Subject: Small six-axis arm for our measuring cells

We run measuring cells in our customers' plants and keep them going with our own technicians. We need a small six-axis industrial arm with its controller built in, about 1,500 a year.

It stands on a bench and scans parts with our laser profile sensor. The sensor measures 96 × 65 × 37 mm, has four M4 threads at 36 × 70 mm, and two M12 plugs with 5 mm cables. Please include its mount, and a pointer on the last axis that stands at least 40 mm beyond the sensor. The pointer must touch the bench 800 mm from the axis about which the arm turns. The arm must turn 150° each way and the sensor 300° each way, cables attached.

Now and then a cell gets another tool. The arm must then hold 6 kg in all, centred 50 mm in front of the flange, at full stretch; it may move more slowly. With the sensor we want 100°/s from the three main axes, 200°/s from the wrist, and ±0.2 mm repeatability.

The bench has four M8 threads on a 200 mm square, and 300 mm of width for the base. Tools follow ISO 9409-1-31.5-4-M5. Two people carry the arm, so 50 kg is the limit with the sensor fitted. The supply is 230 V single phase behind a 10 A fuse; rated power is 1,000 W.

The halls are dry and dusty, up to 40 °C, and we ask for IP40. Our cells have a two-channel stop and guard circuit. The arm must not drop when power fails, and must keep to 250 mm/s while someone teaches it (ISO 10218-1).

A technician should reach any motor, belt or board with hand tools, without parting a joint and with the arm still on its bench.

---

## Reach and the worst load

The shoulder axis lies 412 mm up and 100 mm ahead of the turning axis. The upper arm is 420, the forearm 400, and the flange 80 beyond the wrist centre. With the tool straight down, the pointer's tip hangs 290 below the wrist centre. It touches the bench at 100 + √(820² − 122²) = 911 mm.

The worst load is 6 kg held level, 420 + 400 + 80 + 50 = 950 mm from the shoulder. There, ±0.2 mm is 0.7 arcminutes.

## Where motors, gears and amplifiers go

| Question | Chosen | Rejected, and why |
|---|---|---|
| Upper arm | one cheek, on the right | Fork: a bare second cheek, 550 × 140 × 5 mm, weighs 1 kg and takes 2 of the 6 N m that J2 has to spare |
| Gears | hollow strain wave units | Planetary: 3 arcminutes of play is 0.8 mm at 950 mm |
| Large motors | beside the joint, on belts | In line: J2's 120 mm motor would end 92 mm left of the middle, outside the shoulder's 64, and block the bore |
| Amplifiers | one beside each motor, on a shared trunk | All in the base: five motors with ten or more wires each through J1's 24 mm sleeve, against nine |
| J6 motor | in the forearm | In the wrist: 82 mm of motor behind the reducer ends 40 mm behind J5's axis, and its wires bend with J5 |

The J5 and J6 belts lie side by side in the forearm's cheek. J6's cross shaft runs through the hollow J5 input to bevel gears. Tilting J5 turns the J6 drive, so the controller corrects for it.

## What each axis needs and gets

Masses are estimates. The arm beyond J2 weighs 19 kg, centred about 0.42 m out.

| Axis | Needed, N m | Motor, overall ratio | Lasting / peak, N m | °/s |
|---|---|---|---|---|
| J1 | 13 kg m² × 2.9 rad/s ÷ 0.3 s = 126 in a ramp | 300 W, 182 | 108 / 157 | 166 |
| J2 | 56 load + 78 arm = 134 | 300 W, 252 | 140 / 204 | 122 |
| J3 | 31 load + at most 27 arm = 58 | 200 W, 215 | 64 / 107 | 141 |
| J4 | 7.7 load + about 1 wrist | 50 W, 113 | 13 / 23 | 269 |
| J5 | the same | 50 W, 102 | 12 / 23 | 297 |
| J6 | none if centred; 6 kg may sit 0.13 m off axis | 50 W, 107 | 7.7 / 16 | 293 |

The reducers limit J1, J2, J3 and J6; the motors limit J4's and J5's lasting torque. J2 has 4% left, so heavy loads must ramp gently.

Each reducer carries the next link on its own crossed roller bearing. At J2, twelve M4 screws hold by friction: 12 × 6 kN × 0.15 × 28.5 mm = 308 N m, against 204. J3's eight hold 166 against 107.

## Keeping a one-sided arm stiff

The elbow, forearm, wrist and load weigh about 16 kg and hang some 105 mm beside the cheek, which twists it with 16 N m. An open tray is soft in twist. A cast cover on twelve M5 screws therefore closes it into a box, with an estimated five times the stiffness, still to be tested. Two gussets, 22 mm deep, spread the forearm's sideways moment into the elbow's J3 ring.

## Stops within a 340° turn

J1 leaves 20° for its stop. Two 42.5 mm buffers in the moving groove at 66 mm radius would take 74°. J1's steel dog therefore floats between buffers in a fixed track. J2 and J3 have room for cast lugs, with buffers in their grooves.

## Power, air and wires

The bought supply gives 48 V × 19 A + 24 V × 3 A = 984 W, and 42 A for 3 s. A 3.3 Ω resistor takes braking energy: 53² ÷ 3.3 = 850 W at its peak. A fan blows through filters; at an estimated 22 m³/h, 150 W warms the air by 20 K.

The trunk passes plastic sleeves in J1 to J4, is tied on both sides of each joint and takes the travel as twist. The sensor's cables run outside, in loops of 670 and 660 mm at the wrist.

Either stop channel alone opens the 48 V line and cuts the brakes' supply. All six motors have spring-applied brakes.

## Materials and making at 1,500 a year

This volume pays for patterns and moulds, but not for stamping dies.

| Pieces | Material | Process and what it asks |
|---|---|---|
| Base, shoulder, upper arm, elbow, forearm, wrist housing | aluminium A356 | sand-cast, then milled: draft, and 2 mm stock on seats |
| Arm cover | aluminium A356 | gravity die-cast, rim milled |
| Four other covers | PC-ABS | injection moulded, walls of 2.2 to 2.5 mm |
| Motor plates, bottom and connector plates, cable plate, forearm carrier, brackets | steel S235 | laser-cut, some bent; zinc plated |
| Arm carriers | aluminium 5052 | laser-cut; they take the amplifiers' heat |
| Reducer pulleys, belt flange, guide tube | aluminium 6061 | turned |
| Sensor mount | aluminium 6061 | sawn, then milled |
| Cross shaft | steel C45 | turned, seats ground |
| Tool flange, pointer | stainless steel 303 | turned |
| Cable sleeves | acetal | turned |
| Stop dog; buffers | 42CrMo4; TPU | milled and hardened; injection moulded |
| Boards | FR4 | etched and populated |

Motors, reducers, belts, small pulleys, bevel gears, bearings, seals, gaskets, supply and fan are bought.

## Assembly and repair

Reducers go into their castings on the bench. The arm is then built from base to wrist. J1's drive goes in from below before the shoulder is bolted on; from J2 to J5 the outputs are bolted first, then pulley, motor unit and belt are fitted, at J4 the belt before the motor unit. The amplifiers go in link by link. Controller, supply, the remaining wires, set screws, gaskets and covers follow, and the tool comes last.

Slots in the motor plates tension the belts. J1 and J2 share a motor type, as do the wrist axes, and all six amplifiers share one board with two fuse sizes. This keeps the spares few.

## Check against the brief

| Target | Verdict |
|---|---|
| Pointer on the bench at 800 mm | met: 911 |
| Pointer 40 mm beyond the sensor | met: 54 |
| 6 kg at full stretch | holding torque not yet shown: by estimate J2 needs 134 of 140 N m and J3 58 of 64. The links have to be weighed and, if they are heavier than estimated, lightened or given stronger reducers. J4's bearing sees an estimated 54 of its 62 N m, with ramps of 0.3 s or more; the other bearings and the castings are to be tested |
| 100 and 200°/s | met: at least 122 and 269 |
| Turn 150°; sensor 300° | met: 170° and 360°. The cables bend tighter at the ends than suits lasting motion, so wider loops have to be worked out and their life is to be tested |
| ±0.2 mm | to be tested |
| 300 mm width; 50 kg | met: 238 mm; about 41 kg by estimate |
| Bench, flange and sensor patterns | met: four holes on a 200 mm square, four M5 on a 31.5 mm circle, four holes at 36 × 70 mm |
| 230 V, 1,000 W, 10 A | rated output met: 984 W. The 3 s peak draws 2.1 kW ÷ 230 V = 9.1 A before losses; to be tested |
| 40 °C | to be tested; the large amplifiers run near their limit, and the base's air reaches 40 + 20 = 60 °C. How the amplifiers shed their heat, and what the supply can give in such air, have to be worked out |
| IP40 | met: set screws plug the four M4 user holes. Sponge rubber closes the seams of elbow cap and side cover, whose gaps of up to 2.9 and 1.8 mm would let a 1 mm wire in; the slits left beside it are under 1 mm |
| Stop circuit; no drop | two channels and six brakes; braking time to be tested |
| 250 mm/s in teaching | to be tested, and **missed** if a fault occurs: one processor alone watches it, and its failure could hurt the teacher. A second, independent one must also watch the speed and be able to stop the arm; how it measures the speed and which relay it opens have to be worked out |
| Repair without parting a joint | met: behind the covers and plates, each motor comes out with its motor plate, the belts of J1 to J5 over the free ends of their reducers' pulleys (J1's once its belt flange is off, J5's once J6's pulley is off), J6's belt together with its pulley on the cross shaft, and each board off its posts |
| Repair on the bench | **missed** for the J1 motor, belt and amplifier and for the supply, which come out from below. The base needs a side opening for them, and the supply needs screws that are undone from inside; the opening's size, and the stiffness it costs, have to be worked out |
| 1,500 a year | processes suit it; not costed |

Near the ends of J5's travel, a sensor plug passes the forearm with almost no clearance, so the controller must stop J5 a few degrees short while the sensor is fitted; that limit has to be worked out and set before release. The buffers catch an overrun at teaching speed, not at full speed. The stops of J1 to J3 must hold at full speed with 6 kg, at J1 ½ × 13 × 2.9² = 55 J from the arm and load, plus what the spinning, pushing motor adds, or the arm could break through them and hit someone. This is missed: their lugs, dog and buffers have to be worked out for it. The reducers of J2 to J6 and the supply are made to order, so their ratings need the suppliers' confirmation.

The arm modelled below still lacks the base's side opening, the second watch on the speed, the stronger stops, the wider loops of the sensor's cables and J5's limit with the sensor, and must not be released without them.

design.py (build123d, millimetres) builds the pieces and their assembly, and ends with product, the parts list, where each made piece names the folder of its shop programs. Its other words: bodies: what moves as one, the first standing still; joins: how the copies of a body hold; joints: a tree, each at 0 in the pose drawn; couples: gears, screws, belts and cables; order: each copy with the way it comes from, and how far; show: about six seconds of the product at work; stands: false if it is held, hung or bolted down; mounted: what a wall, door or bench holds; yearly: how many are made in a year; spec: the ratings, loads, sizes and flows of such a product; drives: what moves each axis; tools: tool points with their payload; harnesses: wires and cables with their ends, holds and runs, cut to length; tolerances: datums, sizes and fits that matter, by piece. Part 1 of 5:

FILE: design.py
import math
from bisect import bisect
from collections import namedtuple
from contextlib import contextmanager
from functools import cache
from itertools import accumulate

from build123d import *


# ---------------------------------------------------------------- axes
# Each link is drawn in its own frame: X forward, Y to the robot's left, Z up, with all joints at zero.
J2_HEIGHT, J2_FORWARD, UPPER_ARM, FOREARM, WRIST = 412, 100, 420, 400, 80
POSE = {"J1": -27, "J2": -1, "J3": -11.5, "J4": -2, "J5": -77, "J6": 36}
RANGE = {"J1": (-170, 170), "J2": (-160, 65), "J3": (-51, 190), "J4": (-200, 200), "J5": (-125, 125), "J6": (-360, 360)}

BENCH_TOP = 10.4  # the foot bolts reach this far into the bench
ON_BASE = Pos(0, 0, BENCH_TOP) * Rot(0, 0, -90)
ON_SHOULDER = ON_BASE * Rot(0, 0, POSE["J1"])
ON_ARM = ON_SHOULDER * Pos(J2_FORWARD, 0, J2_HEIGHT) * Rot(0, -POSE["J2"], 0)
ON_ELBOW = ON_ARM * Pos(0, 0, UPPER_ARM) * Rot(0, -POSE["J3"], 0)
ON_FOREARM = ON_ELBOW * Rot(POSE["J4"], 0, 0)
ON_WRIST = ON_FOREARM * Pos(FOREARM, 0, 0) * Rot(0, -POSE["J5"], 0)
ON_FLANGE = ON_WRIST * Pos(WRIST, 0, 0) * Rot(POSE["J6"], 0, 0)
TOOL_TURN = -90  # the tool is dowelled to the flange so that its lead needs as much slack at one end of J6's range as at the other
ON_TOOL = ON_FLANGE * Rot(TOOL_TURN, 0, 0)

# ---------------------------------------------------------------- outer shapes
DRAFT = 1.5  # degrees, on castings and covers
SHUT_OFF = 3  # degrees, where a mould's core shuts on its cavity
STOCK = 2  # on cast faces that are machined
WALL, BASE_WALL, SHOULDER_WALL, COVER_WALL, ARM_COVER_WALL = 5, 10, 7, 2.5, 4

# Outlines are lists of circles (x, y, radius), anticlockwise, joined by tangents; a negative radius is hollow.
FOOT_FRONT, FOOT_BACK, FOOT_HALF, FOOT_T, FOOT_CORNER = 117, -136, 119, 18, 8
BASE_PLAN = [(0, 0, 94), (-152, 61, 28), (-152, -61, 28)]
BASE_TOP, BASE_BEVEL, BASE_DRAFT, BASE_BLEND, NECK_R = 222, 13, 1.1, 6, 73

# Rows of a loft: station, the two sides on the parting, the two sides across it, and the four corner radii.
SHOULDER_ROWS = [  # z, back, front, right, left; corners: front left, back left, back right, front right
    (258, -73, 73, -73, 73, 73, 73, 73, 73),
    (283, -73, 73, -73, 73, 73, 73, 73, 73),
    (303, -73, 78, -73, 73, 73, 73, 73, 73),
    (320, -72, 97, -74, 72, 66, 72, 72, 66),
    (336, -69, 121, -75, 71, 54, 71, 71, 48),
    (358, -61, 148, -76, 70, 36, 68, 68, 24),
    (385, -46, 166, -76, 67, 27, 62, 60, 18),
    (412, -25, 171.5, -76, 64, 25, 54, 50, 17),
    (440, 3, 166, -75, 60, 25, 44, 38, 15),
    (460, 29, 153, -74, 54, 23, 34, 26, 12),
    (473, 52, 137, -72, 46, 20, 24, 17, 10),
    (480, 71, 122, -69, 36, 14, 15, 11, 8),
    (482.5, 84, 111, -63, 24, 9, 9, 8, 7),
    (483.5, 94, 102, -54, 10, 3, 3, 3, 3),
]
SHOULDER_DRUM_R = 68

ARM_PLAN = [(0, 0, 71), (118, 258, -100), (0, UPPER_ARM, 64), (-9, 265, 92), (-27, 62, 60)]
ARM_JOINT, ARM_INNER, ARM_RIM, ARM_CROWN, ARM_EDGE = 80, 82, 110, 141, 4  # to the right of the arm's middle plane
ARM_SKIRT, ARM_SLOPE = 6, 42  # of its cover
BULGE_PLAN = [(-23, 162, 42), (-33, 266, 42), (-50, 266, 42), (-46, 162, 42)]
BULGE_END, BULGE_EDGE, BULGE_ROOT, BULGE_FLARE = 55, 24, 4, 18  # its root blends over 4 at the sides and 18 at the ends
ELBOW_DRUM_R = 59.5

ELBOW_BACK, ELBOW_FRONT = 29, 93
ELBOW_ROWS = [  # x, right, left, bottom, top; corners: left top, right top, right bottom, left bottom
    (27, -58, 60, -56, 56, 26, 26, 26, 26),
    (42, -59, 60, -57, 57, 30, 30, 30, 30),
    (72, -60, 60, -60, 60, 52, 52, 52, 52),
    (87, -60, 60, -60, 60, 60, 60, 60, 60),
    (95, -60, 60, -60, 60, 60, 60, 60, 60),
]
CAP_PLAN = [(33.5, 30, 26), (-31.5, 30, 26), (-31.5, -30, 26), (33.5, -30, 26)]
CAP_LENGTH, CAP_EDGE = 138.5, 19
# Behind the seam the cap's corners fall away into broad shoulders, in which the screws' scoops run out.
CAP_SHOULDERS, CAP_FALL = {"top": (19.5, 14), "bottom": (21, 9)}, 38  # across and down; the depth over which they grow
CAP_TAPER = (2, 0.3)  # degrees more than the draft: of the side toward the upper arm, and of the top

FOREARM_ROWS = [  # as the elbow's
    (92, -60, 60, -60, 60, 60, 60, 60, 60),
    (104, -60, 60, -60, 60, 60, 60, 60, 60),
    (135, -62, 66, -59, 59, 49, 48, 48, 49),
    (156, -68, 70, -58, 58, 40, 36, 36, 40),
    (180, -90, 72, -57, 57, 37, 30, 30, 37),
    (205, -96, 73, -56, 56, 37, 30, 30, 37),
    (285, -96, 73, -56, 56, 37, 30, 30, 37),
    (350, -96, 73, -51, 51, 37, 30, 30, 37),
    (385, -96, 73, -51, 51, 37, 30, 30, 37),
    (FOREARM, -96, 73, -51, 51, 37, 30, 30, 37),
]
FOREARM_FRONT, CHEEK_JOINT, CHEEK_INNER, CHEEK_ROOT, FOREARM_EDGE, FRONT_LEAN = 281, 56, 57.5, 30, 8, 2.5
DISC_R, DISC_FACE, DISC_EDGE = 51, 10, 11
BARREL_R, BARREL_TOP, BARREL_RIM, BARREL_EDGE = 44, 16, 76, 18


# ---------------------------------------------------------------- modelling helpers
UP, DOWN = (Align.CENTER, Align.CENTER, Align.MIN), (Align.CENTER, Align.CENTER, Align.MAX)


def polar(r, degrees, about=(0, 0)):
    return (about[0] + r * math.cos(math.radians(degrees)), about[1] + r * math.sin(math.radians(degrees)))


def ring(d, count, start=0, about=(0, 0)):
    return [polar(d / 2, start + 360 * k / count, about) for k in range(count)]


def corners(w, h, about=(0, 0)):
    return [(about[0] + i * w / 2, about[1] + j * h / 2) for i, j in ((1, 1), (-1, 1), (-1, -1), (1, -1))]


def right(y, x=0, z=0):
    """The plane y to the robot's right, looking right; its own x and y are the link's X and Z."""
    return Plane((x, -y, z), (1, 0, 0), (0, -1, 0))


def left(y, x=0, z=0):
    """Looking left; its own x and y are the link's X and -Z."""
    return Plane((x, y, z), (1, 0, 0), (0, 1, 0))


def ahead(x, y=0, z=0):
    """Looking forward; its own x and y are the link's Y and Z."""
    return Plane((x, y, z), (0, 1, 0), (1, 0, 0))


def behind(x, y=0, z=0):
    """Looking back; its own x and y are the link's -Y and Z."""
    return Plane((x, y, z), (0, -1, 0), (-1, 0, 0))


def above(z, x=0, y=0):
    return Plane((x, y, z), (1, 0, 0), (0, 0, 1))


def below(z, x=0, y=0):
    """Looking down; its own x and y are the link's X and -Y."""
    return Plane((x, y, z), (1, 0, 0), (0, 0, -1))


def turned_over(plane):
    return Plane(plane.origin, plane.x_dir, -plane.z_dir)


def outline(circles, inset=0):
    """The face inside a band laid round the circles."""
    circles = [(Vector(x, y), r - inset) for x, y, r in circles]
    runs = []
    for (a, ra), (b, rb) in zip(circles, circles[1:] + circles[:1]):
        out = (b - a).normalized().rotate(Axis.Z, -math.degrees(math.acos((ra - rb) / (b - a).length)))
        runs.append((a + out * ra, b + out * rb))
    edges = []
    for (p, q), (s, _) in zip(runs, runs[1:] + runs[:1]):
        edges += [Edge.make_line(p, q), Edge.make_tangent_arc(q, q - p, s)]
    return Face(Wire(edges))


def rounded_box(x0, x1, y0, y1, r):
    return [(x1 - r, y1 - r, r), (x0 + r, y1 - r, r), (x0 + r, y0 + r, r), (x1 - r, y0 + r, r)]


def lean(height, degrees=DRAFT):
    return abs(height) * math.tan(math.radians(degrees))


def drafted(plane, circles, height, inset=0, degrees=DRAFT, spans=1):
    """An outline that rises from the plane and narrows by its draft."""
    sections = [plane.offset(height * k / spans) * outline(circles, inset + lean(height * k / spans, degrees)) for k in range(spans + 1)]
    return Solid.make_loft([f.outer_wire() for f in sections], ruled=spans == 1)


def boss(plane, r, height, at=(0, 0), degrees=DRAFT):
    """A round boss that rises from the plane (or sinks, if height is negative) and narrows by its draft."""
    base = Plane(plane.from_local_coords(at), plane.x_dir, plane.z_dir * math.copysign(1, height))
    return Solid.make_cone(r, r - lean(height, degrees), abs(height), base) if degrees else Solid.make_cylinder(r, abs(height), base)


def edges_on(shape, plane):
    return [e for e in shape.edges() if all(abs(plane.to_local_coords(e @ t).Z) < 1e-3 for t in (0, 0.4, 1))]


def even_rows(rows, step=9):
    """Rows at even steps, on curves that pass through the given ones and never overshoot them."""
    steps = [math.hypot(b[0] - a[0], max(abs(v - u) for u, v in zip(a[1:5], b[1:5]))) for a, b in zip(rows, rows[1:])]
    rates = [[(v - u) / h for u, v in zip(a, b)] for a, b, h in zip(rows, rows[1:], steps)]
    slopes = [rates[0], *([2 * p * q / (p + q) if p * q > 0 else 0 for p, q in zip(a, b)] for a, b in zip(rates, rates[1:])), rates[-1]]
    run, count, out = [0, *accumulate(steps)], round(sum(steps) / step), []
    for i in range(count + 1):
        k = min(bisect(run, run[-1] * i / count), len(steps)) - 1
        t, h = (run[-1] * i / count - run[k]) / steps[k], steps[k]
        out.append([(1 + 2 * t) * (1 - t) ** 2 * a + t * (1 - t) ** 2 * h * p + t * t * (3 - 2 * t) * b + t * t * (t - 1) * h * q
                    for a, b, p, q in zip(rows[k], rows[k + 1], slopes[k], slopes[k + 1])])
    return out


SPANS = 22  # of the spline round half a section


def half_section(station, start, end, height, r_start, r_end):
    """Evenly spaced points from one side of the parting over two round corners to the other; the flanks lean in by the draft."""
    way, up, fine = math.copysign(1, start - end), math.copysign(1, height), [(start, 0)]
    for side, sign, r, turns in ((start, way, r_start, range(2, 91, 2)), (end, -way, r_end, range(90, 1, -2))):
        r = min(r, abs(height))
        centre = (side - sign * (r + lean(abs(height) - r)), height - up * r)
        fine += [(centre[0] + sign * polar(r, t)[0], centre[1] + up * polar(r, t)[1]) for t in turns]
    fine.append((end, 0))
    run, points = [0, *accumulate(math.dist(a, b) for a, b in zip(fine, fine[1:]))], []
    for k in range(SPANS):
        i = bisect(run, run[-1] * k / SPANS) - 1
        t = (run[-1] * k / SPANS - run[i]) / (run[i + 1] - run[i])
        points.append(Vector(*(a + (b - a) * t for a, b in zip(fine[i], fine[i + 1])), station))
    return points


def lofted(plane, rows, wall=0, closed=False):
    """A smooth body along the plane's normal; with a wall, the room inside it. closed: its last end has a wall too."""
    net = [half_section(s, u1, u0, v1, a, b) + half_section(s, u0, u1, v0, c, d) for s, u0, u1, v0, v1, a, b, c, d in even_rows(rows)]
    wires, last = [], len(net) - 1
    for i, row in enumerate(net):
        points = []
        for k, p in enumerate(row):
            along = net[i + 1][k] - net[i - 1][k] if 0 < i < last else Vector(0, 0, 1)
            out = Vector(0, 0, 1) if closed and i == last else (row[(k + 1) % len(row)] - row[k - 1]).cross(along).normalized()
            points.append(p - (out if k % SPANS else Vector(out.X, 0, out.Z)) * wall)
        edges = []
        for half, up in ((points[:SPANS + 1], 1), (points[SPANS:] + points[:1], -1)):
            ways = [Vector(-up * lean(1), way * up, 0) * span.length for way, span in ((1, half[1] - half[0]), (-1, half[-1] - half[-2]))]
            edges.append(Edge.make_spline(half, ways, parameters=list(range(SPANS + 1)), scale=False))
        wires.append(plane * Wire(edges))
    return Solid.make_loft(wires)


# ---------------------------------------------------------------- skins: each is the outside of a link or, with a wall, the room in it
@cache
def base_skin(wall=0):
    with BuildPart() as skin:
        top = BASE_TOP - wall
        add(drafted(above(-STOCK), BASE_PLAN, top - BASE_BEVEL + STOCK, wall, BASE_DRAFT))
        add(drafted(above(top - BASE_BEVEL), BASE_PLAN, BASE_BEVEL, wall + lean(top - BASE_BEVEL + STOCK, BASE_DRAFT), 40))
        fillet(edges_on(skin, above(top)) + edges_on(skin, above(top - BASE_BEVEL)), 6)
    return skin.part


@cache
def shoulder_skin(wall=0):
    return lofted(Plane.XY, SHOULDER_ROWS, wall, closed=True)


@cache
def bulge_skin(wall=0):
    with BuildPart() as skin:
        add(drafted(right(ARM_INNER + 12), BULGE_PLAN, -(ARM_INNER + 12 + BULGE_END - wall), wall))
        fillet(edges_on(skin, left(BULGE_END - wall)), BULGE_EDGE - wall)
    return skin.part


def bulge_blend():
    sections = []
    for degrees in (12, 30, 50, 70, 90):
        up, out = (1 - v for v in polar(1, degrees))
        plan = [(x, z + end * out * (BULGE_FLARE - BULGE_ROOT), r + out * (BULGE_ROOT + 1)) for (x, z, r), end in zip(BULGE_PLAN, (-1, 1, 1, -1))]
        sections.append(right(ARM_INNER + 0.6 - up * BULGE_FLARE) * outline(plan, 1).outer_wire())
    return Solid.make_loft(sections)


@cache
def arm_cover_skin(wall=0):
    skirt = ARM_SKIRT - 0.4 * wall
    with BuildPart() as skin:
        add(drafted(right(ARM_RIM - STOCK), ARM_PLAN, skirt + STOCK, wall))
        add(drafted(right(ARM_RIM + skirt), ARM_PLAN, ARM_CROWN - wall - ARM_RIM - skirt, wall + lean(skirt + STOCK), ARM_SLOPE))
        fillet(edges_on(skin, right(ARM_CROWN - wall)), 25 - wall)
        fillet(edges_on(skin, right(ARM_RIM + skirt)), 9 - wall)
    return skin.part


@cache
def cap_skin(wall=0):
    straight, sections = CAP_LENGTH - CAP_EDGE, []
    rows = [(depth, wall) for depth in (-2, 8, 20, 34, 50, 68, 86, 102, 114)]
    rows += [(straight + along, CAP_EDGE - out) for out, along in (polar(CAP_EDGE - wall, a) for a in (0, 22, 45, 68, 88))]
    for depth, inset in rows:
        grown, plan = 1 - math.exp(-((depth + 3) / CAP_FALL) ** 1.4), []
        for y, z, r in CAP_PLAN:
            across, down = (grown * reach for reach in CAP_SHOULDERS["top" if z > 0 else "bottom"])
            y, z = y + lean(depth + 2, CAP_TAPER[0]) * (y < 0), z - lean(depth + 2, CAP_TAPER[1]) * (z > 0)
            plan += [(y, z - math.copysign(down, z), r), (y - math.copysign(across, y), z, r)][::1 if y * z > 0 else -1]
        sections.append(ahead(ELBOW_BACK - depth) * outline(plan, inset + lean(depth + 2)).outer_wire())
    return Solid.make_loft(sections)


@cache
def forearm_blank(wall=0):
    with BuildPart() as skin:
        add(lofted(Plane.YZ, FOREARM_ROWS, wall))
        crown = skin.faces().sort_by(Axis.X)[-1].edges().sort_by(Axis.Z)[-1]
        revolve(Face(Wire([crown, Edge.make_line(crown @ 1, crown @ 0)])), Axis((FOREARM, 0, 0), (0, 1, 0)), 180)  # nose round J5
    return skin.part


def wrist_gap(wall=0):
    """The room in which the wrist swings: it leaves the forearm's front face and its one cheek."""
    root, side, far = FOREARM_FRONT + CHEEK_ROOT, CHEEK_ROOT - CHEEK_INNER, 150
    plan = [(root, side, CHEEK_ROOT), (FOREARM + far, side, CHEEK_ROOT), (FOREARM + far, far, CHEEK_ROOT), (root - lean(far - side, FRONT_LEAN), far, CHEEK_ROOT)]
    return Solid.extrude(above(-far) * outline(plan, -wall), (0, 0, 2 * far))


@cache
def forearm_skin():
    with BuildPart() as skin:
        add(forearm_blank())
        add(wrist_gap(), mode=Mode.SUBTRACT)
        cut = [f for f in skin.faces() if f.geom_type in (GeomType.PLANE, GeomType.CYLINDER) and f.center().X > FOREARM / 2]
        rim = [e for f in cut for e in f.edges()]
        fillet([e for e in rim if sum(e.is_same(other) for other in rim) == 1], FOREARM_EDGE)
    return skin.part


@cache
def forearm_room(wall):
    front = Plane((FOREARM_FRONT - wall, CHEEK_ROOT - CHEEK_INNER, 0), z_dir=(*polar(1, FRONT_LEAN), 0))
    with BuildPart() as room:
        add(lofted(Plane.YZ, FOREARM_ROWS, wall))
        split(bisect_by=front, keep=Keep.BOTTOM)
        fillet(edges_on(room, front), FOREARM_EDGE - wall)
    return room.part


# ---------------------------------------------------------------- machined features: the pieces, their threads and their programs all come from these
PITCH = {3: 0.5, 4: 0.7, 5: 0.8, 6: 1, 8: 1.25, 12: 1.75}  # ISO 261 coarse
CLEAR = {3: 3.4, 4: 4.5, 5: 5.5, 8: 9}  # ISO 273 medium
HEAD = {3: 5.5, 4: 7, 5: 8.5, 8: 13}  # ISO 4762
KEY = {3: 2.5, 4: 3, 5: 4, 8: 6}
LEAD_IN, DRILL_POINT, WASHER_T = 0.5, 0.3, 0.8

# A pocket stands on its floor. Its shape and its island are diameters or outlines.
# kind: "open", "bore" (H7, with a lead-in), "land" (round an h8 spigot), "back" (cut from behind, through the hole named in its island)
# or "lug" (its island, an arc given as a groove, is left standing).
Pocket = namedtuple("Pocket", "name floor shape height kind island", defaults=("open", None))
# Holes go down from their face. kind: "drill", "tap" (d and depth are the thread's), "tap through" or "ream".
Holes = namedtuple("Holes", "name face points d depth kind", defaults=("drill",))
# A groove, or a lug, is an arc that stands on its floor. Its angles run between the centres of its corners; these have a radius for each end, or the ends are round.
# A groove may end in round eyes, a little wider than it is.
Groove = namedtuple("Groove", "name floor r start sweep width height corners eyes", defaults=(None, None))


def tap_drill(holes):
    return (holes.d - PITCH[holes.d], holes.depth + 3 * PITCH[holes.d])


def turned(plane, profile):
    """A solid of revolution about the plane's normal, from (radius, height) corners."""
    section = Face(Wire.make_polygon([(r, 0, z) for r, z in profile]))
    return plane * Solid.revolve(section, 360, Axis.Z)


def arc_ends(groove):
    return [polar(groove.r, groove.start), polar(groove.r, groove.start + groove.sweep)]


def arc_corners(groove, inset=0):
    """Anticlockwise from the outer corner at its start: the centre, beginning, middle and end of each."""
    (first, last), end, out = groove.corners or (groove.width / 2,) * 2, groove.start + groove.sweep, []
    for angle, r, side, turn in ((groove.start, first, 1, -90), (end, last, 1, 0), (end, last, -1, 90), (groove.start, first, -1, 180)):
        centre = polar(groove.r + side * (groove.width / 2 - r), angle)
        out.append((centre, *(polar(r - inset, angle + turn + on, centre) for on in (0, 45, 90))))
    return out


def arc_slot(groove, inset=0):
    a, b, c, d = (corner[1:] for corner in arc_corners(groove, inset))
    outer, inner = (polar(groove.r + side * (groove.width / 2 - inset), groove.start + groove.sweep / 2) for side in (1, -1))
    arcs = [Edge.make_three_point_arc(*points) for points in (a, (a[2], outer, b[0]), b, c, (c[2], inner, d[0]), d)]
    return Wire(arcs + [Edge.make_line(p[2], q[0]) for p, q in ((b, c), (d, a)) if math.dist(p[2], q[0]) > 0.01])


def arc_pad(pad, degrees=DRAFT):
    """An arc as cast: it narrows by its draft."""
    return Solid.make_loft([pad.floor * arc_slot(pad), pad.floor.offset(pad.height) * arc_slot(pad, lean(pad.height, degrees))], ruled=True)


def cutters(cut):
    """What one feature takes away."""
    if isinstance(cut, Holes):
        r, start = cut.d / 2, 1.5
        profile = [(0, start), (r, start), (r, -cut.depth), (0, -cut.depth - DRILL_POINT * cut.d)]
        if cut.kind == "tap":
            core, depth = tap_drill(cut)
            profile[3:] = [(core / 2, -cut.depth), (core / 2, -depth), (0, -depth - DRILL_POINT * core)]
        return [turned(cut.face.shift_origin(cut.face.from_local_coords(p)), profile) for p in cut.points]
    if isinstance(cut, Groove):
        slot = Face(arc_slot(cut))
        if cut.eyes:
            slot = (slot + [Pos(*p) * Face(Wire.make_circle(cut.eyes / 2)) for p in arc_ends(cut)]).face()
        return [cut.floor * Solid.extrude(slot, (0, 0, cut.height))]
    if isinstance(cut.shape, list):
        return [cut.floor * Solid.extrude(outline(cut.shape), (0, 0, cut.height))]
    r, h = cut.shape / 2, cut.height
    if cut.kind == "bore":
        return [turned(cut.floor, [(0, 0), (r, 0), (r, h - LEAD_IN), (r + LEAD_IN, h), (0, h)])]
    if cut.kind == "land":
        i = cut.island / 2
        return [turned(cut.floor, [(i, 0), (r, 0), (r, h), (i - LEAD_IN, h), (i, h - LEAD_IN)])]
    plain = turned(cut.floor, [(0, 0), (r, 0), (r, h), (0, h)])
    return [plain - cutters(cut.island)[0] if cut.kind == "lug" else plain]


def threads_of(cuts):
    return [{"male": False, "d": c.d, "pitch": PITCH[c.d], "from": c.face.from_local_coords(p), "to": c.face.from_local_coords((*p, -c.depth))}
            for c in cuts if isinstance(c, Holes) and c.kind.startswith("tap") for p in c.points]


def block(x0, x1, y0, y1, z0, z1):
    return Solid.make_box(x1 - x0, y1 - y0, z1 - z0, above(z0, x0, y0))


GATES = {"Shoulder cover": (-159, 0), "Elbow cap": (0, -55), "Side cover": (225, 53), "Belt cover": (250, -53)}  # under each moulding's rim, on a hidden side
GATE_RELIEF = (10, 0.8)  # across and deep


def gate_relief(cover, seat):
    """Room in a cover's seat for what is left of the gate."""
    return Pocket("gate relief", Plane(seat.location * Pos(*GATES[cover], -GATE_RELIEF[1])), *GATE_RELIEF)


# ---------------------------------------------------------------- joints
# A hollow strain wave unit sits on its flange at z = 0, its body below and its output face at z = out.
# One link holds the body in a socket; the other is bolted and dowelled to the output by a spigot.
# The lip seal runs on a hardened and ground wear sleeve that is pressed onto the spigot, and is packed with grease behind.
Unit = namedtuple("Unit", "od flange pcd n m body depth out bore shaft out_d out_pcd out_n out_m end end_pcd seal_in seal_out sleeve_pcd")
SIZE_25 = Unit(115, 9, 102, 12, 4, 90, 27.5, 21, 29, 35, 76, 57, 12, 4, 42, 35.5, 100, 120, 40)
SIZE_20 = Unit(95, 8, 84, 12, 3, 74, 25.5, 19, 21, 26, 62, 46, 8, 4, 34, 27.5, 85, 100, 33)
SIZE_17 = Unit(84, 7, 74, 8, 3, 64, 8, 18, 17, 24, 54, 44, 8, 3, 32, 25.5, 75, 90, 32)
SIZE_14 = Unit(72, 6, 65, 8, 3, 57, 10, 16, 14, 20, 53, 47, 8, 3, 20, 0, 60, 75, 0)
JOINT_GAP, RIM_PROUD, SEAL_W, PILOT, SEAT_WALL, SPIGOT_WALL = 1.5, 2, 8, 2.5, 11, 10
SPIGOT_FACE, SKIRT_END = RIM_PROUD + JOINT_GAP, -7  # from the output face
WEAR_WALL, WEAR_L, WEAR_TIGHT = 0.3, 10, 0.1
DOWEL_L = {3: 10, 4: 12, 5: 12}
DOWEL_SLIP = 0.03  # a dowel is tight in one piece and slips into the other, which its pilot centres
# A notch crosses each joint's gap, and a 4 mm gauge key drops into both halves at zero. At J6 it lies in line with the flange's dowel hole.
ZERO_NOTCHES = {"J1": (68.5, 270), "J2": (65, 270), "J3": (57, 180), "J4": (57, 0), "J5": (48, 270), "J6": (41, 180)}  # radius and angle
NOTCH_W, NOTCH_DEPTH = 4, 3

J1_OUTPUT = 257
J1_SEAT = above(J1_OUTPUT - SIZE_25.out)  # base and shoulder
J2_SEAT = right(ARM_JOINT - SPIGOT_FACE - SIZE_25.out)  # upper arm
J2_SOCKET = right(ARM_JOINT - SPIGOT_FACE - SIZE_25.out, J2_FORWARD, J2_HEIGHT)  # shoulder
J3_SEAT = right(ARM_JOINT - SPIGOT_FACE - SIZE_20.out, 0, UPPER_ARM)  # upper arm
J3_SOCKET = right(ARM_JOINT - SPIGOT_FACE - SIZE_20.out)  # elbow
J4_SEAT = behind(ELBOW_FRONT + SPIGOT_FACE + SIZE_17.out)  # elbow and forearm
J5_SEAT = right(CHEEK_JOINT - SPIGOT_FACE - SIZE_17.out, FOREARM)  # forearm
J5_SOCKET = right(CHEEK_JOINT - SPIGOT_FACE - SIZE_17.out)  # wrist
J6_SEAT = ahead(52)  # wrist

# A dog on the socket's rim runs in a groove of the spigot's face. At each end of its travel it meets a buffer of urethane, 64 Shore D, whose heel is pressed into the eye at the groove's end.
# The buffer gives a seventh of its length (6, 3.7 and 3.1 mm at J1, J2 and J3) before it fills the groove and goes hard. It cushions an overrun at teaching speed or a fall
# with the brake released, and bears the motor's stall (2.4, 5.4 and 2.9 kN with the weight). At full speed the software limit brakes the joint short of it.
# J2's and J3's dogs are cast lugs, and the buffers lie in the groove's ends. J1 has only 20 degrees to spare: there the groove's end pushes the head of a steel dog,
# whose foot lies between two buffers in a track of the base. The groove's floor keeps the dog from tipping.
Stop = namedtuple("Stop", "r angle long deep buffer high")  # the dog's place, length and depth in the groove; the buffer's length and height
STOPS = {"J1": Stop(66, 180, 12, 11, 42.5, 10), "J2": Stop(63.6, 235, 24, 12, 26, 13), "J3": Stop(54.7, 0, 26, 7.5, 22, 8)}
STOP_W, STOP_CORNER, STOP_PLAY, STOP_OVERRUN = 6, 0.5, 0.5, 0.25  # of dogs and buffers; mm all round; degrees past the range
STOP_EYE, BUFFER_TIGHT, BUFFER_DRAFT, DOG_FOOT, DOG_PLAY, TRACK_WALL = 7.5, 0.1, 0.6, 42, 0.05, 7
FLANGE_THREAD, PULLEY_SCREWS = {3: 7, 4: 8}, 6


def stop_angle(joint, length):
    return math.degrees(length / STOPS[joint].r)


def stop_arc(joint, name, floor, long, wide, height, corner):
    sweep = stop_angle(joint, long - 2 * corner)
    return Groove(f"{joint} {name}", floor, STOPS[joint].r, STOPS[joint].angle - sweep / 2, sweep, wide, height, (corner, corner))


def stop_lug(joint, rim):
    """Its ends are flat where they meet buffers, and round where they meet the groove's ends."""
    return stop_arc(joint, "stop lug", rim, STOPS[joint].long, STOP_W, JOINT_GAP + STOPS[joint].deep, STOP_W / 2 if joint == "J1" else STOP_CORNER)


def stop_pad(joint, unit, seat):
    """The lug as cast."""
    lug = stop_lug(joint, seat.offset(unit.out + RIM_PROUD + 1))
    return arc_pad(lug._replace(r=lug.r - 1.3, width=lug.width + 3.6, height=lug.height + STOCK - 1, corners=None))


def stop_track(rim):
    stop, wide = STOPS["J1"], STOP_W + 2 * STOP_PLAY
    return stop_arc("J1", "stop track", rim.offset(-stop.high), DOG_FOOT + 2 * (DOG_PLAY + stop.buffer), wide, stop.high + 1, wide / 2)._replace(eyes=STOP_EYE)


def stop_groove(joint, unit, seat):
    stop, (low, high), wide = STOPS[joint], RANGE[joint], STOP_W + 2 * STOP_PLAY
    beyond, depth = STOP_OVERRUN + stop_angle(joint, (stop.long - wide) / 2 + stop.buffer * (joint != "J1")), stop.deep + STOP_PLAY
    start, sweep = (-high if joint == "J3" else low) - stop.angle - beyond, high - low + 2 * beyond
    return Groove(f"{joint} stop groove", turned_over(seat.offset(unit.out + SPIGOT_FACE + depth)), stop.r, start, sweep, wide, depth + 1, eyes=STOP_EYE)


def groove_rib(joint, unit, seat, wall):
    """The metal that backs a stop groove inside its link: a ring or, at J2, an arc between whose ends the belt passes."""
    groove, floor, slope = stop_groove(joint, unit, seat), seat.offset(unit.out + SPIGOT_WALL + 1), 15
    height, crest = floor.to_local_coords(groove.floor.origin).Z + wall, groove.width / 2 + (3 if joint == "J2" else 4.5)
    foot = crest + lean(height, slope)
    if joint == "J2":
        return arc_pad(groove._replace(floor=floor, start=-groove.start - groove.sweep, width=2 * foot, height=height), slope)
    return turned(floor, [(groove.r - foot, 0), (groove.r + foot, 0), (groove.r + crest, height), (groove.r - crest, height)])


def zero_notch(joint, face, turn=1):
    r, angle = ZERO_NOTCHES[joint]
    return Pocket(f"{joint} zero notch", face.offset(-NOTCH_DEPTH), [(*polar(r + out, turn * angle), NOTCH_W / 2) for out in (NOTCH_W / 2, 9)], NOTCH_DEPTH)


def flange_points(unit):
    return ring(unit.pcd, unit.n, 180 / unit.n)


def output_points(unit):
    return ring(unit.out_pcd, unit.out_n, 180 / unit.out_n)


def output_dowel(unit):
    return [(unit.out_pcd / 2, 0)]


def output_washer(unit):
    """Hardened washers let the M4 screws keep 6 kN on the casting: friction alone then holds 308 N m at J1 and J2, and 166 at J3."""
    return WASHER_T * (unit.out_m == 4)


def socket_core(unit, seat, rim=None, wall=SEAT_WALL + 4):
    top, pocket, bore = (rim or unit.out + RIM_PROUD) + STOCK + 4, unit.od / 2 - STOCK + 0.5, unit.body / 2 - STOCK
    return turned(seat, [(0, top), (pocket, top), (pocket, STOCK + 2), (pocket - 2, STOCK), (bore, STOCK), (bore, -wall), (0, -wall)])


def socket_cuts(name, unit, seat, across, rim=None, wall=SEAT_WALL + 0.5):
    rim = rim or unit.out + RIM_PROUD
    cuts = [Pocket(f"{name} rim", seat.offset(rim), across, STOCK + 2),
            Pocket(f"{name} flange seat", seat, unit.od + 1.5, rim),
            Pocket(f"{name} seal bore", seat.offset(rim - SEAL_W), unit.seal_out, SEAL_W, "bore"),
            Pocket(f"{name} reducer bore", seat.offset(-wall), unit.body, wall, "bore"),
            zero_notch(name, seat.offset(rim)),
            Holes(f"{name} flange", seat, flange_points(unit), unit.m, FLANGE_THREAD[unit.m], "tap")]
    if name == "J1":
        cuts.append(stop_track(seat.offset(rim)))
    elif name in STOPS:
        lug = stop_lug(name, seat.offset(rim))
        cuts[0] = cuts[0]._replace(height=lug.height + STOCK + 1, kind="lug", island=lug)
    return cuts


def spigot_boss(unit, seat):
    return boss(seat.offset(unit.out + SPIGOT_FACE + 1), unit.seal_in / 2 + STOCK, SKIRT_END - SPIGOT_FACE - 1 - STOCK)


def spigot_core(unit, seat, hole):
    low, top, recess, pilot = SKIRT_END - STOCK - 4, SPIGOT_WALL + STOCK + 5, unit.body / 2 - 1, hole / 2 - STOCK
    return turned(seat.offset(unit.out), [(0, low), (recess, low), (recess - 0.3, -PILOT - STOCK - 2), (recess - 2.3, -PILOT - STOCK),
                                          (pilot, -STOCK), (pilot - 0.6, top), (0, top)])


def spigot_cuts(name, unit, seat, across, hole, from_behind=False):
    face = turned_over(seat.offset(unit.out))
    inside = Pocket(f"{name} screw face", seat.offset(unit.out + SPIGOT_WALL - output_washer(unit)), unit.out_pcd + HEAD[unit.out_m] + 3, STOCK + 2)
    cuts = [Pocket(f"{name} spigot end", face.offset(-SKIRT_END), unit.seal_in + 8, STOCK + 1),
            Pocket(f"{name} seal track", face.offset(-SPIGOT_FACE), across, SPIGOT_FACE - SKIRT_END, "land", unit.seal_in),
            Pocket(f"{name} recess", face.offset(PILOT), unit.body + 2, -SKIRT_END),
            Pocket(f"{name} output pilot", face, unit.out_d, PILOT, "bore"),
            Pocket(f"{name} centre hole", face.offset(-SPIGOT_WALL - STOCK - 1), hole, SPIGOT_WALL + STOCK + 1),
            inside._replace(kind="back", island=hole) if from_behind else inside,
            zero_notch(name, face.offset(-SPIGOT_FACE), -1),
            Holes(f"{name} output", face, output_points(unit), CLEAR[unit.out_m], SPIGOT_WALL + 1),
            Holes(f"{name} dowel", face, output_dowel(unit), unit.out_m + DOWEL_SLIP, SPIGOT_WALL + 1, "ream")]
    return cuts + [stop_groove(name, unit, seat)] if name in STOPS else cuts


# ---------------------------------------------------------------- belt drives
Belt = namedtuple("Belt", "pitch width teeth small large")  # HTD 5M and 3M
BELTS = {"J1": Belt(5, 9, 64, 22, 40), "J2": Belt(5, 9, 100, 16, 40), "J3": Belt(5, 9, 90, 16, 34),
         "J4": Belt(3, 6, 52, 18, 40), "J5": Belt(3, 6, 140, 20, 40), "J6": Belt(3, 6, 140, 20, 40)}


def pitch_radius(belt, teeth):
    return teeth * belt.pitch / (2 * math.pi)


def centres(belt):
    step = pitch_radius(belt, belt.large) - pitch_radius(belt, belt.small)
    free = belt.pitch * (belt.teeth - (belt.small + belt.large) / 2)
    return (free + math.sqrt(free ** 2 - 8 * step ** 2)) / 4


ARM_MOTOR_X, WRIST_MOTOR_Z = -38, 23
BELT_WAY = {"J1": 180, "J2": math.degrees(math.acos(ARM_MOTOR_X / centres(BELTS["J2"]))), "J3": -math.degrees(math.acos(ARM_MOTOR_X / centres(BELTS["J3"]))),
            "J4": 180, "J5": 180 - math.degrees(math.asin(WRIST_MOTOR_Z / centres(BELTS["J5"])))}  # from the joint to its motor, in the unit's plane
BELT_WAY["J6"] = -BELT_WAY["J5"]
MOTOR_AT = {j: polar(centres(BELTS[j]), BELT_WAY[j]) for j in BELTS}


def along_belt(joint, points, about=(0, 0)):
    return [polar(y, BELT_WAY[joint] + 90, polar(x, BELT_WAY[joint], about)) for x, y in points]


# ---------------------------------------------------------------- base
BOLT_SQUARE, BOLT_HOLE, FOOT_DOWELS, DATUM_W = 200, 11, [(-126, 109), (-126, -109)], 96
NECK_TOP = J1_OUTPUT + RIM_PROUD
BOTTOM_RECESS, BOTTOM_INSET, BOTTOM_OPENING = 7, 7, 20
BOTTOM_PLAN = [(x + 6 * (x < 0), y, r) for x, y, r in BASE_PLAN]
BOTTOM_SCREWS = [(81, 0), (0, 81), (0, -81), (-100, 77), (-100, -77), (-161, 0)]
PANEL_X, PANEL_Z, PANEL_WALL, PANEL_WINDOW = -174, 112, 10, (122, 148)
PANEL_FACE = behind(PANEL_X, 0, PANEL_Z)
PANEL_SCREWS = corners(132, 156) + ring(132, 2)
EARTH_PAD, BASE_EARTH = below(FOOT_T), [(-40, 61), (-20, 61)]  # a bare pad for the earth wires
# The fan blows in through a filter at the top of the back; the air passes the controller, the J1 drive and the supply, and leaves by two more filters on the right wall.
# About 22 m3/h flow, which 150 W warm by 20 K.
FAN_SIZE, FAN_PITCH, FAN_BORE = 60, 50, 57  # 60 mm fan frame
VENT_X, VENT_Z, VENT_PITCH, VENT_D = -55, 92, 66, 54
BASE_SIDE = math.degrees(math.atan2(BASE_PLAN[2][1], BASE_PLAN[2][0]) + math.acos((BASE_PLAN[0][2] - BASE_PLAN[2][2]) / math.hypot(*BASE_PLAN[2][:2]))) + 90
VENT_FACE = Plane(Rot(0, 0, BASE_SIDE) * Pos(VENT_X, -BASE_PLAN[0][2], -STOCK) * Rot(90 - BASE_DRAFT, 0, 0) * Pos(0, VENT_Z))
VENTS = ring(VENT_PITCH, 2, 90)
BASE_JIG_HOLES = [Holes("connector plate", PANEL_FACE, PANEL_SCREWS, 4, 7, "tap"),
                  Holes("filter", VENT_FACE, [p for at in VENTS for p in corners(FAN_PITCH, FAN_PITCH, at)], 4, BASE_WALL + 0.5, "tap through")]
BASE_CUTS = [
    Pocket("sole", below(0), rounded_box(-200, 135, -135, 135, 10), STOCK + 1),
    Pocket("bottom plate recess", below(BOTTOM_RECESS), [(x, y, r - BOTTOM_INSET) for x, y, r in BOTTOM_PLAN], BOTTOM_RECESS),
    Pocket("front datum", below(FOOT_T + 1), rounded_box(FOOT_FRONT - 2.2, FOOT_FRONT + 22, -DATUM_W / 2 - 5, DATUM_W / 2 + 5, 10.5), FOOT_T + 1),
    Holes("bottom plate", below(BOTTOM_RECESS), BOTTOM_SCREWS, 4, 7, "tap"),
    Holes("foot", below(0), corners(BOLT_SQUARE, BOLT_SQUARE), BOLT_HOLE, FOOT_T + 1),
    Holes("foot dowels", below(0), FOOT_DOWELS, 8, FOOT_T + 2, "ream"),
    Pocket("earth pad", EARTH_PAD, [(*p, 10.5) for p in BASE_EARTH], STOCK + 1),
    Holes("earth", EARTH_PAD, BASE_EARTH, 4, 7, "tap"),
    *socket_cuts("J1", SIZE_25, J1_SEAT, 2 * NECK_R + 10, wall=SEAT_WALL + 4),
]


@cache
def base_outside():
    with BuildPart() as base:
        add(drafted(above(-STOCK), rounded_box(FOOT_BACK, FOOT_FRONT, -FOOT_HALF, FOOT_HALF, FOOT_CORNER), FOOT_T + STOCK))
        fillet(edges_on(base, above(FOOT_T)), 2)
        add(base_skin())
        root = BASE_PLAN[0][2] - lean(FOOT_T + STOCK, BASE_DRAFT) - 0.3
        with BuildSketch(Plane.XZ):  # blend from the foot into the round front
            with Locations((root - 2, FOOT_T - 1.1)):
                Rectangle(BASE_BLEND + 2, BASE_BLEND + 1, align=Align.MIN)
            with Locations((root + BASE_BLEND, FOOT_T + BASE_BLEND - 0.1)):
                Circle(BASE_BLEND, mode=Mode.SUBTRACT)
        revolve(axis=Axis.Z)
        neck = NECK_TOP + STOCK - BASE_TOP + 1
        add(boss(above(BASE_TOP - 1), NECK_R + lean(neck, BASE_DRAFT), neck, degrees=BASE_DRAFT))
        fillet([e for e in edges_on(base, above(BASE_TOP)) if e.is_closed], 2)
        track = stop_track(above(NECK_TOP))  # the neck is thicker behind it
        add(arc_pad(track._replace(floor=above(BASE_TOP - 1), width=track.width + 2 * (TRACK_WALL + lean(neck, BASE_DRAFT)), height=neck, corners=None), BASE_DRAFT))
        split(bisect_by=PANEL_FACE, keep=Keep.BOTTOM)
    return base.part


@cache
def base_inside():
    w, h = PANEL_WINDOW
    with BuildPart() as room:
        add(base_skin(BASE_WALL))
        add(block(PANEL_X + PANEL_WALL, FOOT_FRONT, -FOOT_HALF, FOOT_HALF, FOOT_T, BASE_TOP), mode=Mode.INTERSECT)
        add(drafted(above(-STOCK - 4), BOTTOM_PLAN, FOOT_T + 10, BOTTOM_OPENING))
        pad = [(*p, 6) for p in BASE_EARTH] + [(x, y + 25, 6) for x, y in BASE_EARTH[::-1]]
        extrude(EARTH_PAD.offset(STOCK) * outline(pad), 14, dir=(0, 0, 1), mode=Mode.SUBTRACT)
        extrude(PANEL_FACE.offset(12) * outline(rounded_box(-w / 2, w / 2, -h / 2, h / 2, 4)), 12 + PANEL_WALL + 1, dir=(1, 0, 0))
        add([boss(VENT_FACE.offset(-BASE_WALL - 2), VENT_D / 2, BASE_WALL + 3, at) for at in VENTS])
        add(socket_core(SIZE_25, J1_SEAT, wall=30))
        add(turned(J1_SEAT, [(0, -SEAT_WALL - 2), (NECK_R - 16, -SEAT_WALL - 2), (NECK_R - 7, -SEAT_WALL - 15), (0, -SEAT_WALL - 15)]))
    return room.part


# ---------------------------------------------------------------- shoulder
HOOD_TILT, HOOD_LIFT = 27, 31  # the cover's seam: its slope, and its distance from J2
HOOD_ORIGIN = polar(HOOD_LIFT, 90 + HOOD_TILT, (J2_FORWARD, J2_HEIGHT))
HOOD_FACE = Plane((HOOD_ORIGIN[0], 0, HOOD_ORIGIN[1]), Vector(1, 0, 0).rotate(Axis.Y, -HOOD_TILT), Vector(0, 0, 1).rotate(Axis.Y, -HOOD_TILT))
HOOD_SCREWS = [(45, 45, 75), (53, -37, 0), (-112, 49, 110), (-112, -59, 250)]  # x, y, and the way the recess opens
SHOULDER_RING_END = -J2_SOCKET.origin.Y - SEAT_WALL
RING_FOOT = math.sqrt(SHOULDER_DRUM_R ** 2 - (HOOD_LIFT + STOCK) ** 2) + 0.2
SHOULDER_CUTS = [
    *spigot_cuts("J1", SIZE_25, J1_SEAT, 2 * NECK_R + 10, 50, from_behind=True),
    *socket_cuts("J2", SIZE_25, J2_SOCKET, 2 * SHOULDER_DRUM_R + 10),
    Pocket("cover seat", HOOD_FACE, [(80, 80, 11), (-175, 80, 11), (-175, -95, 11), (-RING_FOOT - 11, -95, 11), (0.3 - RING_FOOT, -SHOULDER_RING_END, -0.3),
                                     (RING_FOOT - 0.3, -SHOULDER_RING_END, -0.3), (RING_FOOT + 11, -95, 11), (90, -95, 11)], STOCK + 1),
    gate_relief("Shoulder cover", HOOD_FACE),
    Holes("cover", HOOD_FACE, [s[:2] for s in HOOD_SCREWS], 4, 8, "tap"),
]


def lugs(face, screws, r, depth, reach=14):
    """Screw lugs under a cover's seat, each tied to the nearest wall."""
    return [Solid.extrude(face.offset(STOCK + 1) * outline([(x, y, r), (*polar(reach, way, (x, y)), r + 2)]), face.z_dir * -(depth + STOCK + 1)) for x, y, way in screws]


@cache
def shoulder_outside():
    with BuildPart() as shoulder:
        add(shoulder_skin())
        split(bisect_by=HOOD_FACE.offset(STOCK), keep=Keep.BOTTOM)
        add(boss(J2_SOCKET.offset(-SEAT_WALL), SHOULDER_DRUM_R, SEAT_WALL + SIZE_25.out + RIM_PROUD + STOCK, degrees=BASE_DRAFT))
        add([spigot_boss(SIZE_25, J1_SEAT), stop_pad("J2", SIZE_25, J2_SOCKET)])
    return shoulder.part


@cache
def shoulder_inside():
    with BuildPart() as room:
        add(shoulder_skin(SHOULDER_WALL))
        add(boss(HOOD_FACE.offset(-8), 61, 20, (-90, -5), 0))  # squares off the lip at the back of the opening
        split(bisect_by=above(J1_OUTPUT + SPIGOT_WALL + STOCK), keep=Keep.TOP)
        split(bisect_by=HOOD_FACE.offset(STOCK + 3), keep=Keep.BOTTOM)
        add(boss(J2_SOCKET.offset(-SEAT_WALL), SHOULDER_DRUM_R, 40, degrees=BASE_DRAFT), mode=Mode.SUBTRACT)
        add(lugs(HOOD_FACE, HOOD_SCREWS, 5.5, 14, 20), mode=Mode.SUBTRACT)
        add(groove_rib("J1", SIZE_25, J1_SEAT, SHOULDER_WALL), mode=Mode.SUBTRACT)
        add(socket_core(SIZE_25, J2_SOCKET))
        add(spigot_core(SIZE_25, J1_SEAT, 50))
    return room.part


# ---------------------------------------------------------------- upper arm
# The tray and its cast cover are screwed together all round, on milled rims, and carry the load as one closed box.
ARM_FLOOR = ARM_JOINT - SPIGOT_FACE + SPIGOT_WALL  # machined level inside
ARM_FACE = right(ARM_RIM)
ARM_JOINTS = {"J2": (0, 0), "J3": (0, UPPER_ARM)}
ARM_MOTORS = [(ARM_MOTOR_X, ARM_JOINTS[j][1] + MOTOR_AT[j][1]) for j in ARM_JOINTS]
ARM_PLATE, ARM_PLATE_SCREWS, ARM_PLATE_SEAT = (88, 64), (77, 36), 87

ARM_COVER_SCREWS = [
    *((*polar(63, a), a) for a in (195, 270, 345)), (45.5, 86, 12), (25, 178, 12), (12.6, 275, 350), (40.5, 362, 341),
    *((*polar(56, a, ARM_JOINTS["J3"]), a) for a in (52, 150)), (-79.5, 328, 166), (-90.5, 219, 184), (-82.5, 102, 184)]
ARM_EARTH = [(-60, 58), (-52, 358)]
CARRIER_HOLES = [(50, 11), (98, 33), (98, -33)]  # along and across each belt
CARRIER_POSTS = [p for j in ARM_JOINTS for p in along_belt(j, CARRIER_HOLES, ARM_JOINTS[j])]
LAMP_D, LAMP_THREAD, LAMP_Y, LAMP_ANGLE, LAMP_FLAT = 28, 12, 96, 81, 1.6


def on_arm_edge(degrees, corner=ARM_PLAN[0], y=100):
    x, z = polar(corner[2] - lean(ARM_RIM + STOCK - y), degrees)
    return Plane((corner[0] + x, -y, corner[1] + z), (-z, 0, x), (x, lean(corner[2]), z))


LAMP_FACE = on_arm_edge(LAMP_ANGLE, ARM_PLAN[2], LAMP_Y).offset(-LAMP_FLAT)
ARM_JIG_HOLES = [Holes("lamp", LAMP_FACE, [(0, 0)], LAMP_THREAD, 15, "tap through"),
                 *(Holes("user", face, [(0, 0)], 4, 7, "tap through") for face in (on_arm_edge(-1), on_arm_edge(12)))]
ARM_FIXTURE_HOLES = Holes("fixture", right(ARM_FLOOR + STOCK), [(-70, 100), (-64, 345)], 5, ARM_FLOOR + STOCK - ARM_INNER, "tap through")  # plugged after milling
ARM_CUTS = [
    Pocket("cover seat", ARM_FACE, rounded_box(-120, 90, -90, UPPER_ARM + 85, 10), STOCK + 1),
    *(Pocket("motor plate seat", right(ARM_PLATE_SEAT, x, z), rounded_box(-45.5, 45.5, -37, 37, 6.5), STOCK + 2) for x, z in ARM_MOTORS),
    *spigot_cuts("J2", SIZE_25, J2_SEAT, 150, SIZE_25.end + 2),
    *spigot_cuts("J3", SIZE_20, J3_SEAT, 135, SIZE_20.end + 2),
    Holes("motor plates", right(ARM_PLATE_SEAT), [p for at in ARM_MOTORS for p in corners(*ARM_PLATE_SCREWS, at)], 4, 8.5, "tap"),
    Holes("carriers and earth", ARM_FACE, CARRIER_POSTS + ARM_EARTH, 4, 9, "tap"),
    Holes("cover", ARM_FACE, [s[:2] for s in ARM_COVER_SCREWS], 5, 11, "tap"),
]


@cache
def arm_outside():
    with BuildPart() as arm:
        add(drafted(ARM_FACE.offset(STOCK), ARM_PLAN, ARM_INNER - ARM_RIM - STOCK))
        fillet(edges_on(arm, right(ARM_INNER)), ARM_EDGE)
        add(bulge_skin())
        add(bulge_blend())
        for (x, z, r), unit, seat in ((ARM_PLAN[0], SIZE_25, J2_SEAT), (ARM_PLAN[2], SIZE_20, J3_SEAT)):
            add(boss(right(ARM_INNER + ARM_EDGE, x, z), r - 1.2, ARM_JOINT - STOCK - ARM_INNER - ARM_EDGE))
            add(spigot_boss(unit, seat))
        split(bisect_by=LAMP_FACE, keep=Keep.BOTTOM)
    return arm.part


@cache
def arm_inside():
    floor, top = ARM_FLOOR + STOCK, ARM_RIM + STOCK + 4
    with BuildPart() as tray:
        add(drafted(right(top), ARM_PLAN, floor - top, WALL))
        fillet(edges_on(tray, right(floor)), 3)
        split(bisect_by=LAMP_FACE.offset(-8), keep=Keep.BOTTOM)
        add([groove_rib("J2", SIZE_25, J2_SEAT, 4), groove_rib("J3", SIZE_20, J3_SEAT, 3.5)], mode=Mode.SUBTRACT)
        add(lugs(ARM_FACE, ARM_COVER_SCREWS, 5, ARM_RIM - ARM_FLOOR), mode=Mode.SUBTRACT)
        add([boss(right(ARM_FLOOR), 5.6, top - ARM_FLOOR - 3, p) for p in CARRIER_POSTS + ARM_EARTH], mode=Mode.SUBTRACT)
    with BuildPart() as room:
        add(bulge_skin(WALL))
        split(bisect_by=right(ARM_PLATE_SEAT - 13), keep=Keep.BOTTOM)
        window = rounded_box(ARM_MOTOR_X - 32, ARM_MOTOR_X + 32, ARM_MOTORS[0][1] - 35, ARM_MOTORS[1][1] + 34, 6)
        extrude(right(floor + 1) * outline(window), 20, dir=(0, 1, 0))
        add(tray.part)
        add([spigot_core(SIZE_25, J2_SEAT, SIZE_25.end + 2), spigot_core(SIZE_20, J3_SEAT, SIZE_20.end + 2)])
    return room.part


# ---------------------------------------------------------------- elbow
CAP_FACE = behind(ELBOW_BACK)
CAP_SCREWS = [(-47.5, 44, 135), (-47.5, -44, 225), (30, 49.5, 90), (30, -49.5, 270)]
ELBOW_RING_END = -J3_SOCKET.origin.Y - SEAT_WALL
ELBOW_FLOOR, ELBOW_DECK = ELBOW_FRONT + SPIGOT_FACE - SPIGOT_WALL, 60
SMALL_PLATE_SCREWS = 60
ELBOW_PLATE_POSTS = [(MOTOR_AT["J4"][0], side * SMALL_PLATE_SCREWS / 2) for side in (1, -1)]
ELBOW_BRACKET_POSTS, ELBOW_EARTH = [(-12, 38), (8, 38)], (22, -32)
ELBOW_POSTS = [*ELBOW_PLATE_POSTS, *ELBOW_BRACKET_POSTS, ELBOW_EARTH]
# Where the wall ends on the J3 ring, a gusset above and one below spread the forearm's sideways moment into the ring
ELBOW_GUSSETS, GUSSET_R, GUSSET_DEPTH, GUSSET_REACH = [(34, side * 48, -side * 35) for side in (1, -1)], 7, 22, 20
ELBOW_JIG_HOLES = [Holes("user", left(60, 62), [(0, -10), (0, 10)], 4, 8, "tap through")]
ELBOW_CUTS = [
    *socket_cuts("J3", SIZE_20, J3_SOCKET, 2 * ELBOW_DRUM_R + 10),
    Pocket("cap seat", CAP_FACE, rounded_box(-68, ELBOW_RING_END - 0.3, -66, 66, 11), STOCK + 1),
    gate_relief("Elbow cap", CAP_FACE),
    *spigot_cuts("J4", SIZE_17, J4_SEAT, 130, SIZE_17.end + 2),
    *(Pocket("post", behind(ELBOW_DECK, -u, v), 15, STOCK + 1) for u, v in ELBOW_POSTS),
    Holes("motor plate, bracket and earth", behind(ELBOW_DECK), ELBOW_POSTS, 4, 8.5, "tap"),
    Holes("cap", CAP_FACE, [s[:2] for s in CAP_SCREWS], 4, 8, "tap"),
]


@cache
def elbow_outside():
    with BuildPart() as elbow:
        add(lofted(Plane.YZ, ELBOW_ROWS))
        add(boss(right(ELBOW_RING_END), ELBOW_DRUM_R, SEAT_WALL + SIZE_20.out + RIM_PROUD + STOCK, degrees=0))
        add([spigot_boss(SIZE_17, J4_SEAT), stop_pad("J3", SIZE_20, J3_SOCKET)])
    return elbow.part


@cache
def elbow_inside():
    with BuildPart() as room:
        add(lofted(Plane.YZ, [(ELBOW_BACK - 8, *ELBOW_ROWS[0][1:])] + ELBOW_ROWS[1:], WALL))
        split(bisect_by=behind(ELBOW_FLOOR - STOCK), keep=Keep.TOP)
        add(boss(right(ELBOW_RING_END), ELBOW_DRUM_R, 40, degrees=0), mode=Mode.SUBTRACT)
        add(lugs(CAP_FACE, CAP_SCREWS, 5, 14), mode=Mode.SUBTRACT)
        add(lugs(CAP_FACE, ELBOW_GUSSETS, GUSSET_R, GUSSET_DEPTH, GUSSET_REACH), mode=Mode.SUBTRACT)
        add([boss(behind(ELBOW_FLOOR), 6, ELBOW_FLOOR - ELBOW_DECK + STOCK, p) for p in ELBOW_POSTS], mode=Mode.SUBTRACT)
        add(socket_core(SIZE_20, J3_SOCKET))
        add(spigot_core(SIZE_17, J4_SEAT, SIZE_17.end + 2))
    return room.part


# ---------------------------------------------------------------- forearm
SIDE_SEAM, SIDE_START, BELT_SEAM = 40, 98, 76
BELT_ROOM_START = 169
SIDE_FACE, BELT_FACE = left(SIDE_SEAM), right(BELT_SEAM)
FOREARM_RING_R, FOREARM_RING_END = 50, J4_SEAT.origin.X + SEAT_WALL
SIDE_SCREWS = [(x, side * z, side * 90) for x, z in ((109, 38), (181, 48), (264, 47)) for side in (1, -1)]
BELT_SCREWS = [(x, side * z, side * 90) for x, z in ((190, 46), (294, 46), (372, 42)) for side in (1, -1)] + [(FOREARM + 42, 0, 0)]
CHEEK_FLOOR, WRIST_MOTOR_X = CHEEK_JOINT - SPIGOT_FACE + SPIGOT_WALL, FOREARM + MOTOR_AT["J5"][0]
FOREARM_DECK, FOREARM_DECK_SCREWS, FOREARM_EARTH = 25, [(208, 43, 90), (208, -43, 270)], (156, -37, 270)
FOREARM_LUGS = [*FOREARM_DECK_SCREWS, FOREARM_EARTH]
HOLDER_FACE = Plane((FOREARM_ROWS[3][0], 0, FOREARM_ROWS[3][4]), (1, 0, 0), (0, 0, 1)).rotated((0, 2.5, 0))
FOREARM_JIG_HOLES = [Holes("cable holder", HOLDER_FACE, [(0, 0)], 4, 7, "tap through")]
FOREARM_CUTS = [
    Pocket("belt cover seat", BELT_FACE, rounded_box(145, FOREARM + 70, -75, 75, 10), STOCK + 1),
    Pocket("motor plate seat", right(CHEEK_FLOOR, WRIST_MOTOR_X), rounded_box(-39, 42, -46, 46, 6.5), STOCK + 1),
    Holes("motor plates", right(CHEEK_FLOOR, WRIST_MOTOR_X), corners(SMALL_PLATE_SCREWS, 2 * WRIST_MOTOR_Z), 4, 8, "tap"),
    Holes("belt cover", BELT_FACE, [s[:2] for s in BELT_SCREWS], 3, 6.5, "tap"),
    gate_relief("Belt cover", BELT_FACE),
    *spigot_cuts("J5", SIZE_17, J5_SEAT, 112, SIZE_17.end + 2),
    *socket_cuts("J4", SIZE_17, J4_SEAT, 130),
    Pocket("side cover seat", SIDE_FACE, [(300, 70, 5.5), (SIDE_START + 5.5, 70, 5.5), (SIDE_START + 5.5, 35.8, 5.5), (FOREARM_RING_END - 0.7, 29.3, -1),
                                          (FOREARM_RING_END - 0.7, -29.3, -1), (SIDE_START + 5.5, -35.8, 5.5), (SIDE_START + 5.5, -70, 5.5), (300, -70, 5.5)], STOCK + 1),
    Holes("side cover", SIDE_FACE, [s[:2] for s in SIDE_SCREWS], 3, 6.5, "tap"),
    gate_relief("Side cover", SIDE_FACE),
    *(Pocket("carrier lug", left(FOREARM_DECK, x, -z), 14, STOCK + 2) for x, z, _ in FOREARM_LUGS),
    Holes("carrier", left(FOREARM_DECK), [s[:2] for s in FOREARM_LUGS], 4, 8.5, "tap"),
]


@cache
def forearm_outside():
    with BuildPart() as forearm:
        add(forearm_skin())
        split(bisect_by=BELT_FACE.offset(STOCK), keep=Keep.BOTTOM)
        add(block(SIDE_START - 0.3, FOREARM, SIDE_SEAM + STOCK, 100, -100, 100), mode=Mode.SUBTRACT)
        add(boss(behind(FOREARM_RING_END), FOREARM_RING_R, FOREARM_RING_END - SIDE_START + 2, degrees=0))
        add(boss(right(CHEEK_INNER + FOREARM_EDGE, FOREARM), DISC_R - 1, CHEEK_JOINT - STOCK - CHEEK_INNER - FOREARM_EDGE, degrees=0))
        add(spigot_boss(SIZE_17, J5_SEAT))
    return forearm.part


@cache
def forearm_inside(wall=WALL):
    floor = right(CHEEK_FLOOR + STOCK)
    with BuildPart() as tray:
        add(forearm_blank(wall))
        split(bisect_by=floor, keep=Keep.TOP)
        split(bisect_by=ahead(BELT_ROOM_START), keep=Keep.TOP)
        split(bisect_by=BELT_FACE.offset(STOCK + 3), keep=Keep.BOTTOM)
        add(lugs(BELT_FACE, BELT_SCREWS, 4, 14), mode=Mode.SUBTRACT)
    with BuildPart() as room:
        add(forearm_room(wall))
        add(block(FOREARM_RING_END, FOREARM, 12 - CHEEK_FLOOR, SIDE_SEAM + STOCK + 3, -100, 100), mode=Mode.INTERSECT)
        add(lugs(SIDE_FACE, SIDE_SCREWS[2:], 4, 11) + lugs(left(FOREARM_DECK - 1), FOREARM_LUGS, 5, 12, 16), mode=Mode.SUBTRACT)
        extrude(floor.offset(1) * outline(rounded_box(WRIST_MOTOR_X - 23, WRIST_MOTOR_X + 24, -45, 45, 4)), 17, dir=(0, 1, 0))  # the motors pass here
        add(tray.part)
        add(socket_core(SIZE_17, J4_SEAT))
        add(spigot_core(SIZE_17, J5_SEAT, SIZE_17.end + 2))
    return room.part


# ---------------------------------------------------------------- wrist
GEAR_ROOM_D, GEAR_ROOM_TOP, DISC_WALL = 48, 22, 3.5
WRIST_PAD_X, WRIST_PAD_Z, WRIST_PAD_PITCH = -6, 34, 7
TUBE_SCREWS = [polar(17, a) for a in (-100, -50, 0, 50, 100)]
TUBE_PILOT, TUBE_PAD_R = 14, 25  # the guide tube's H7 hole, and the stock that is cast on its seat
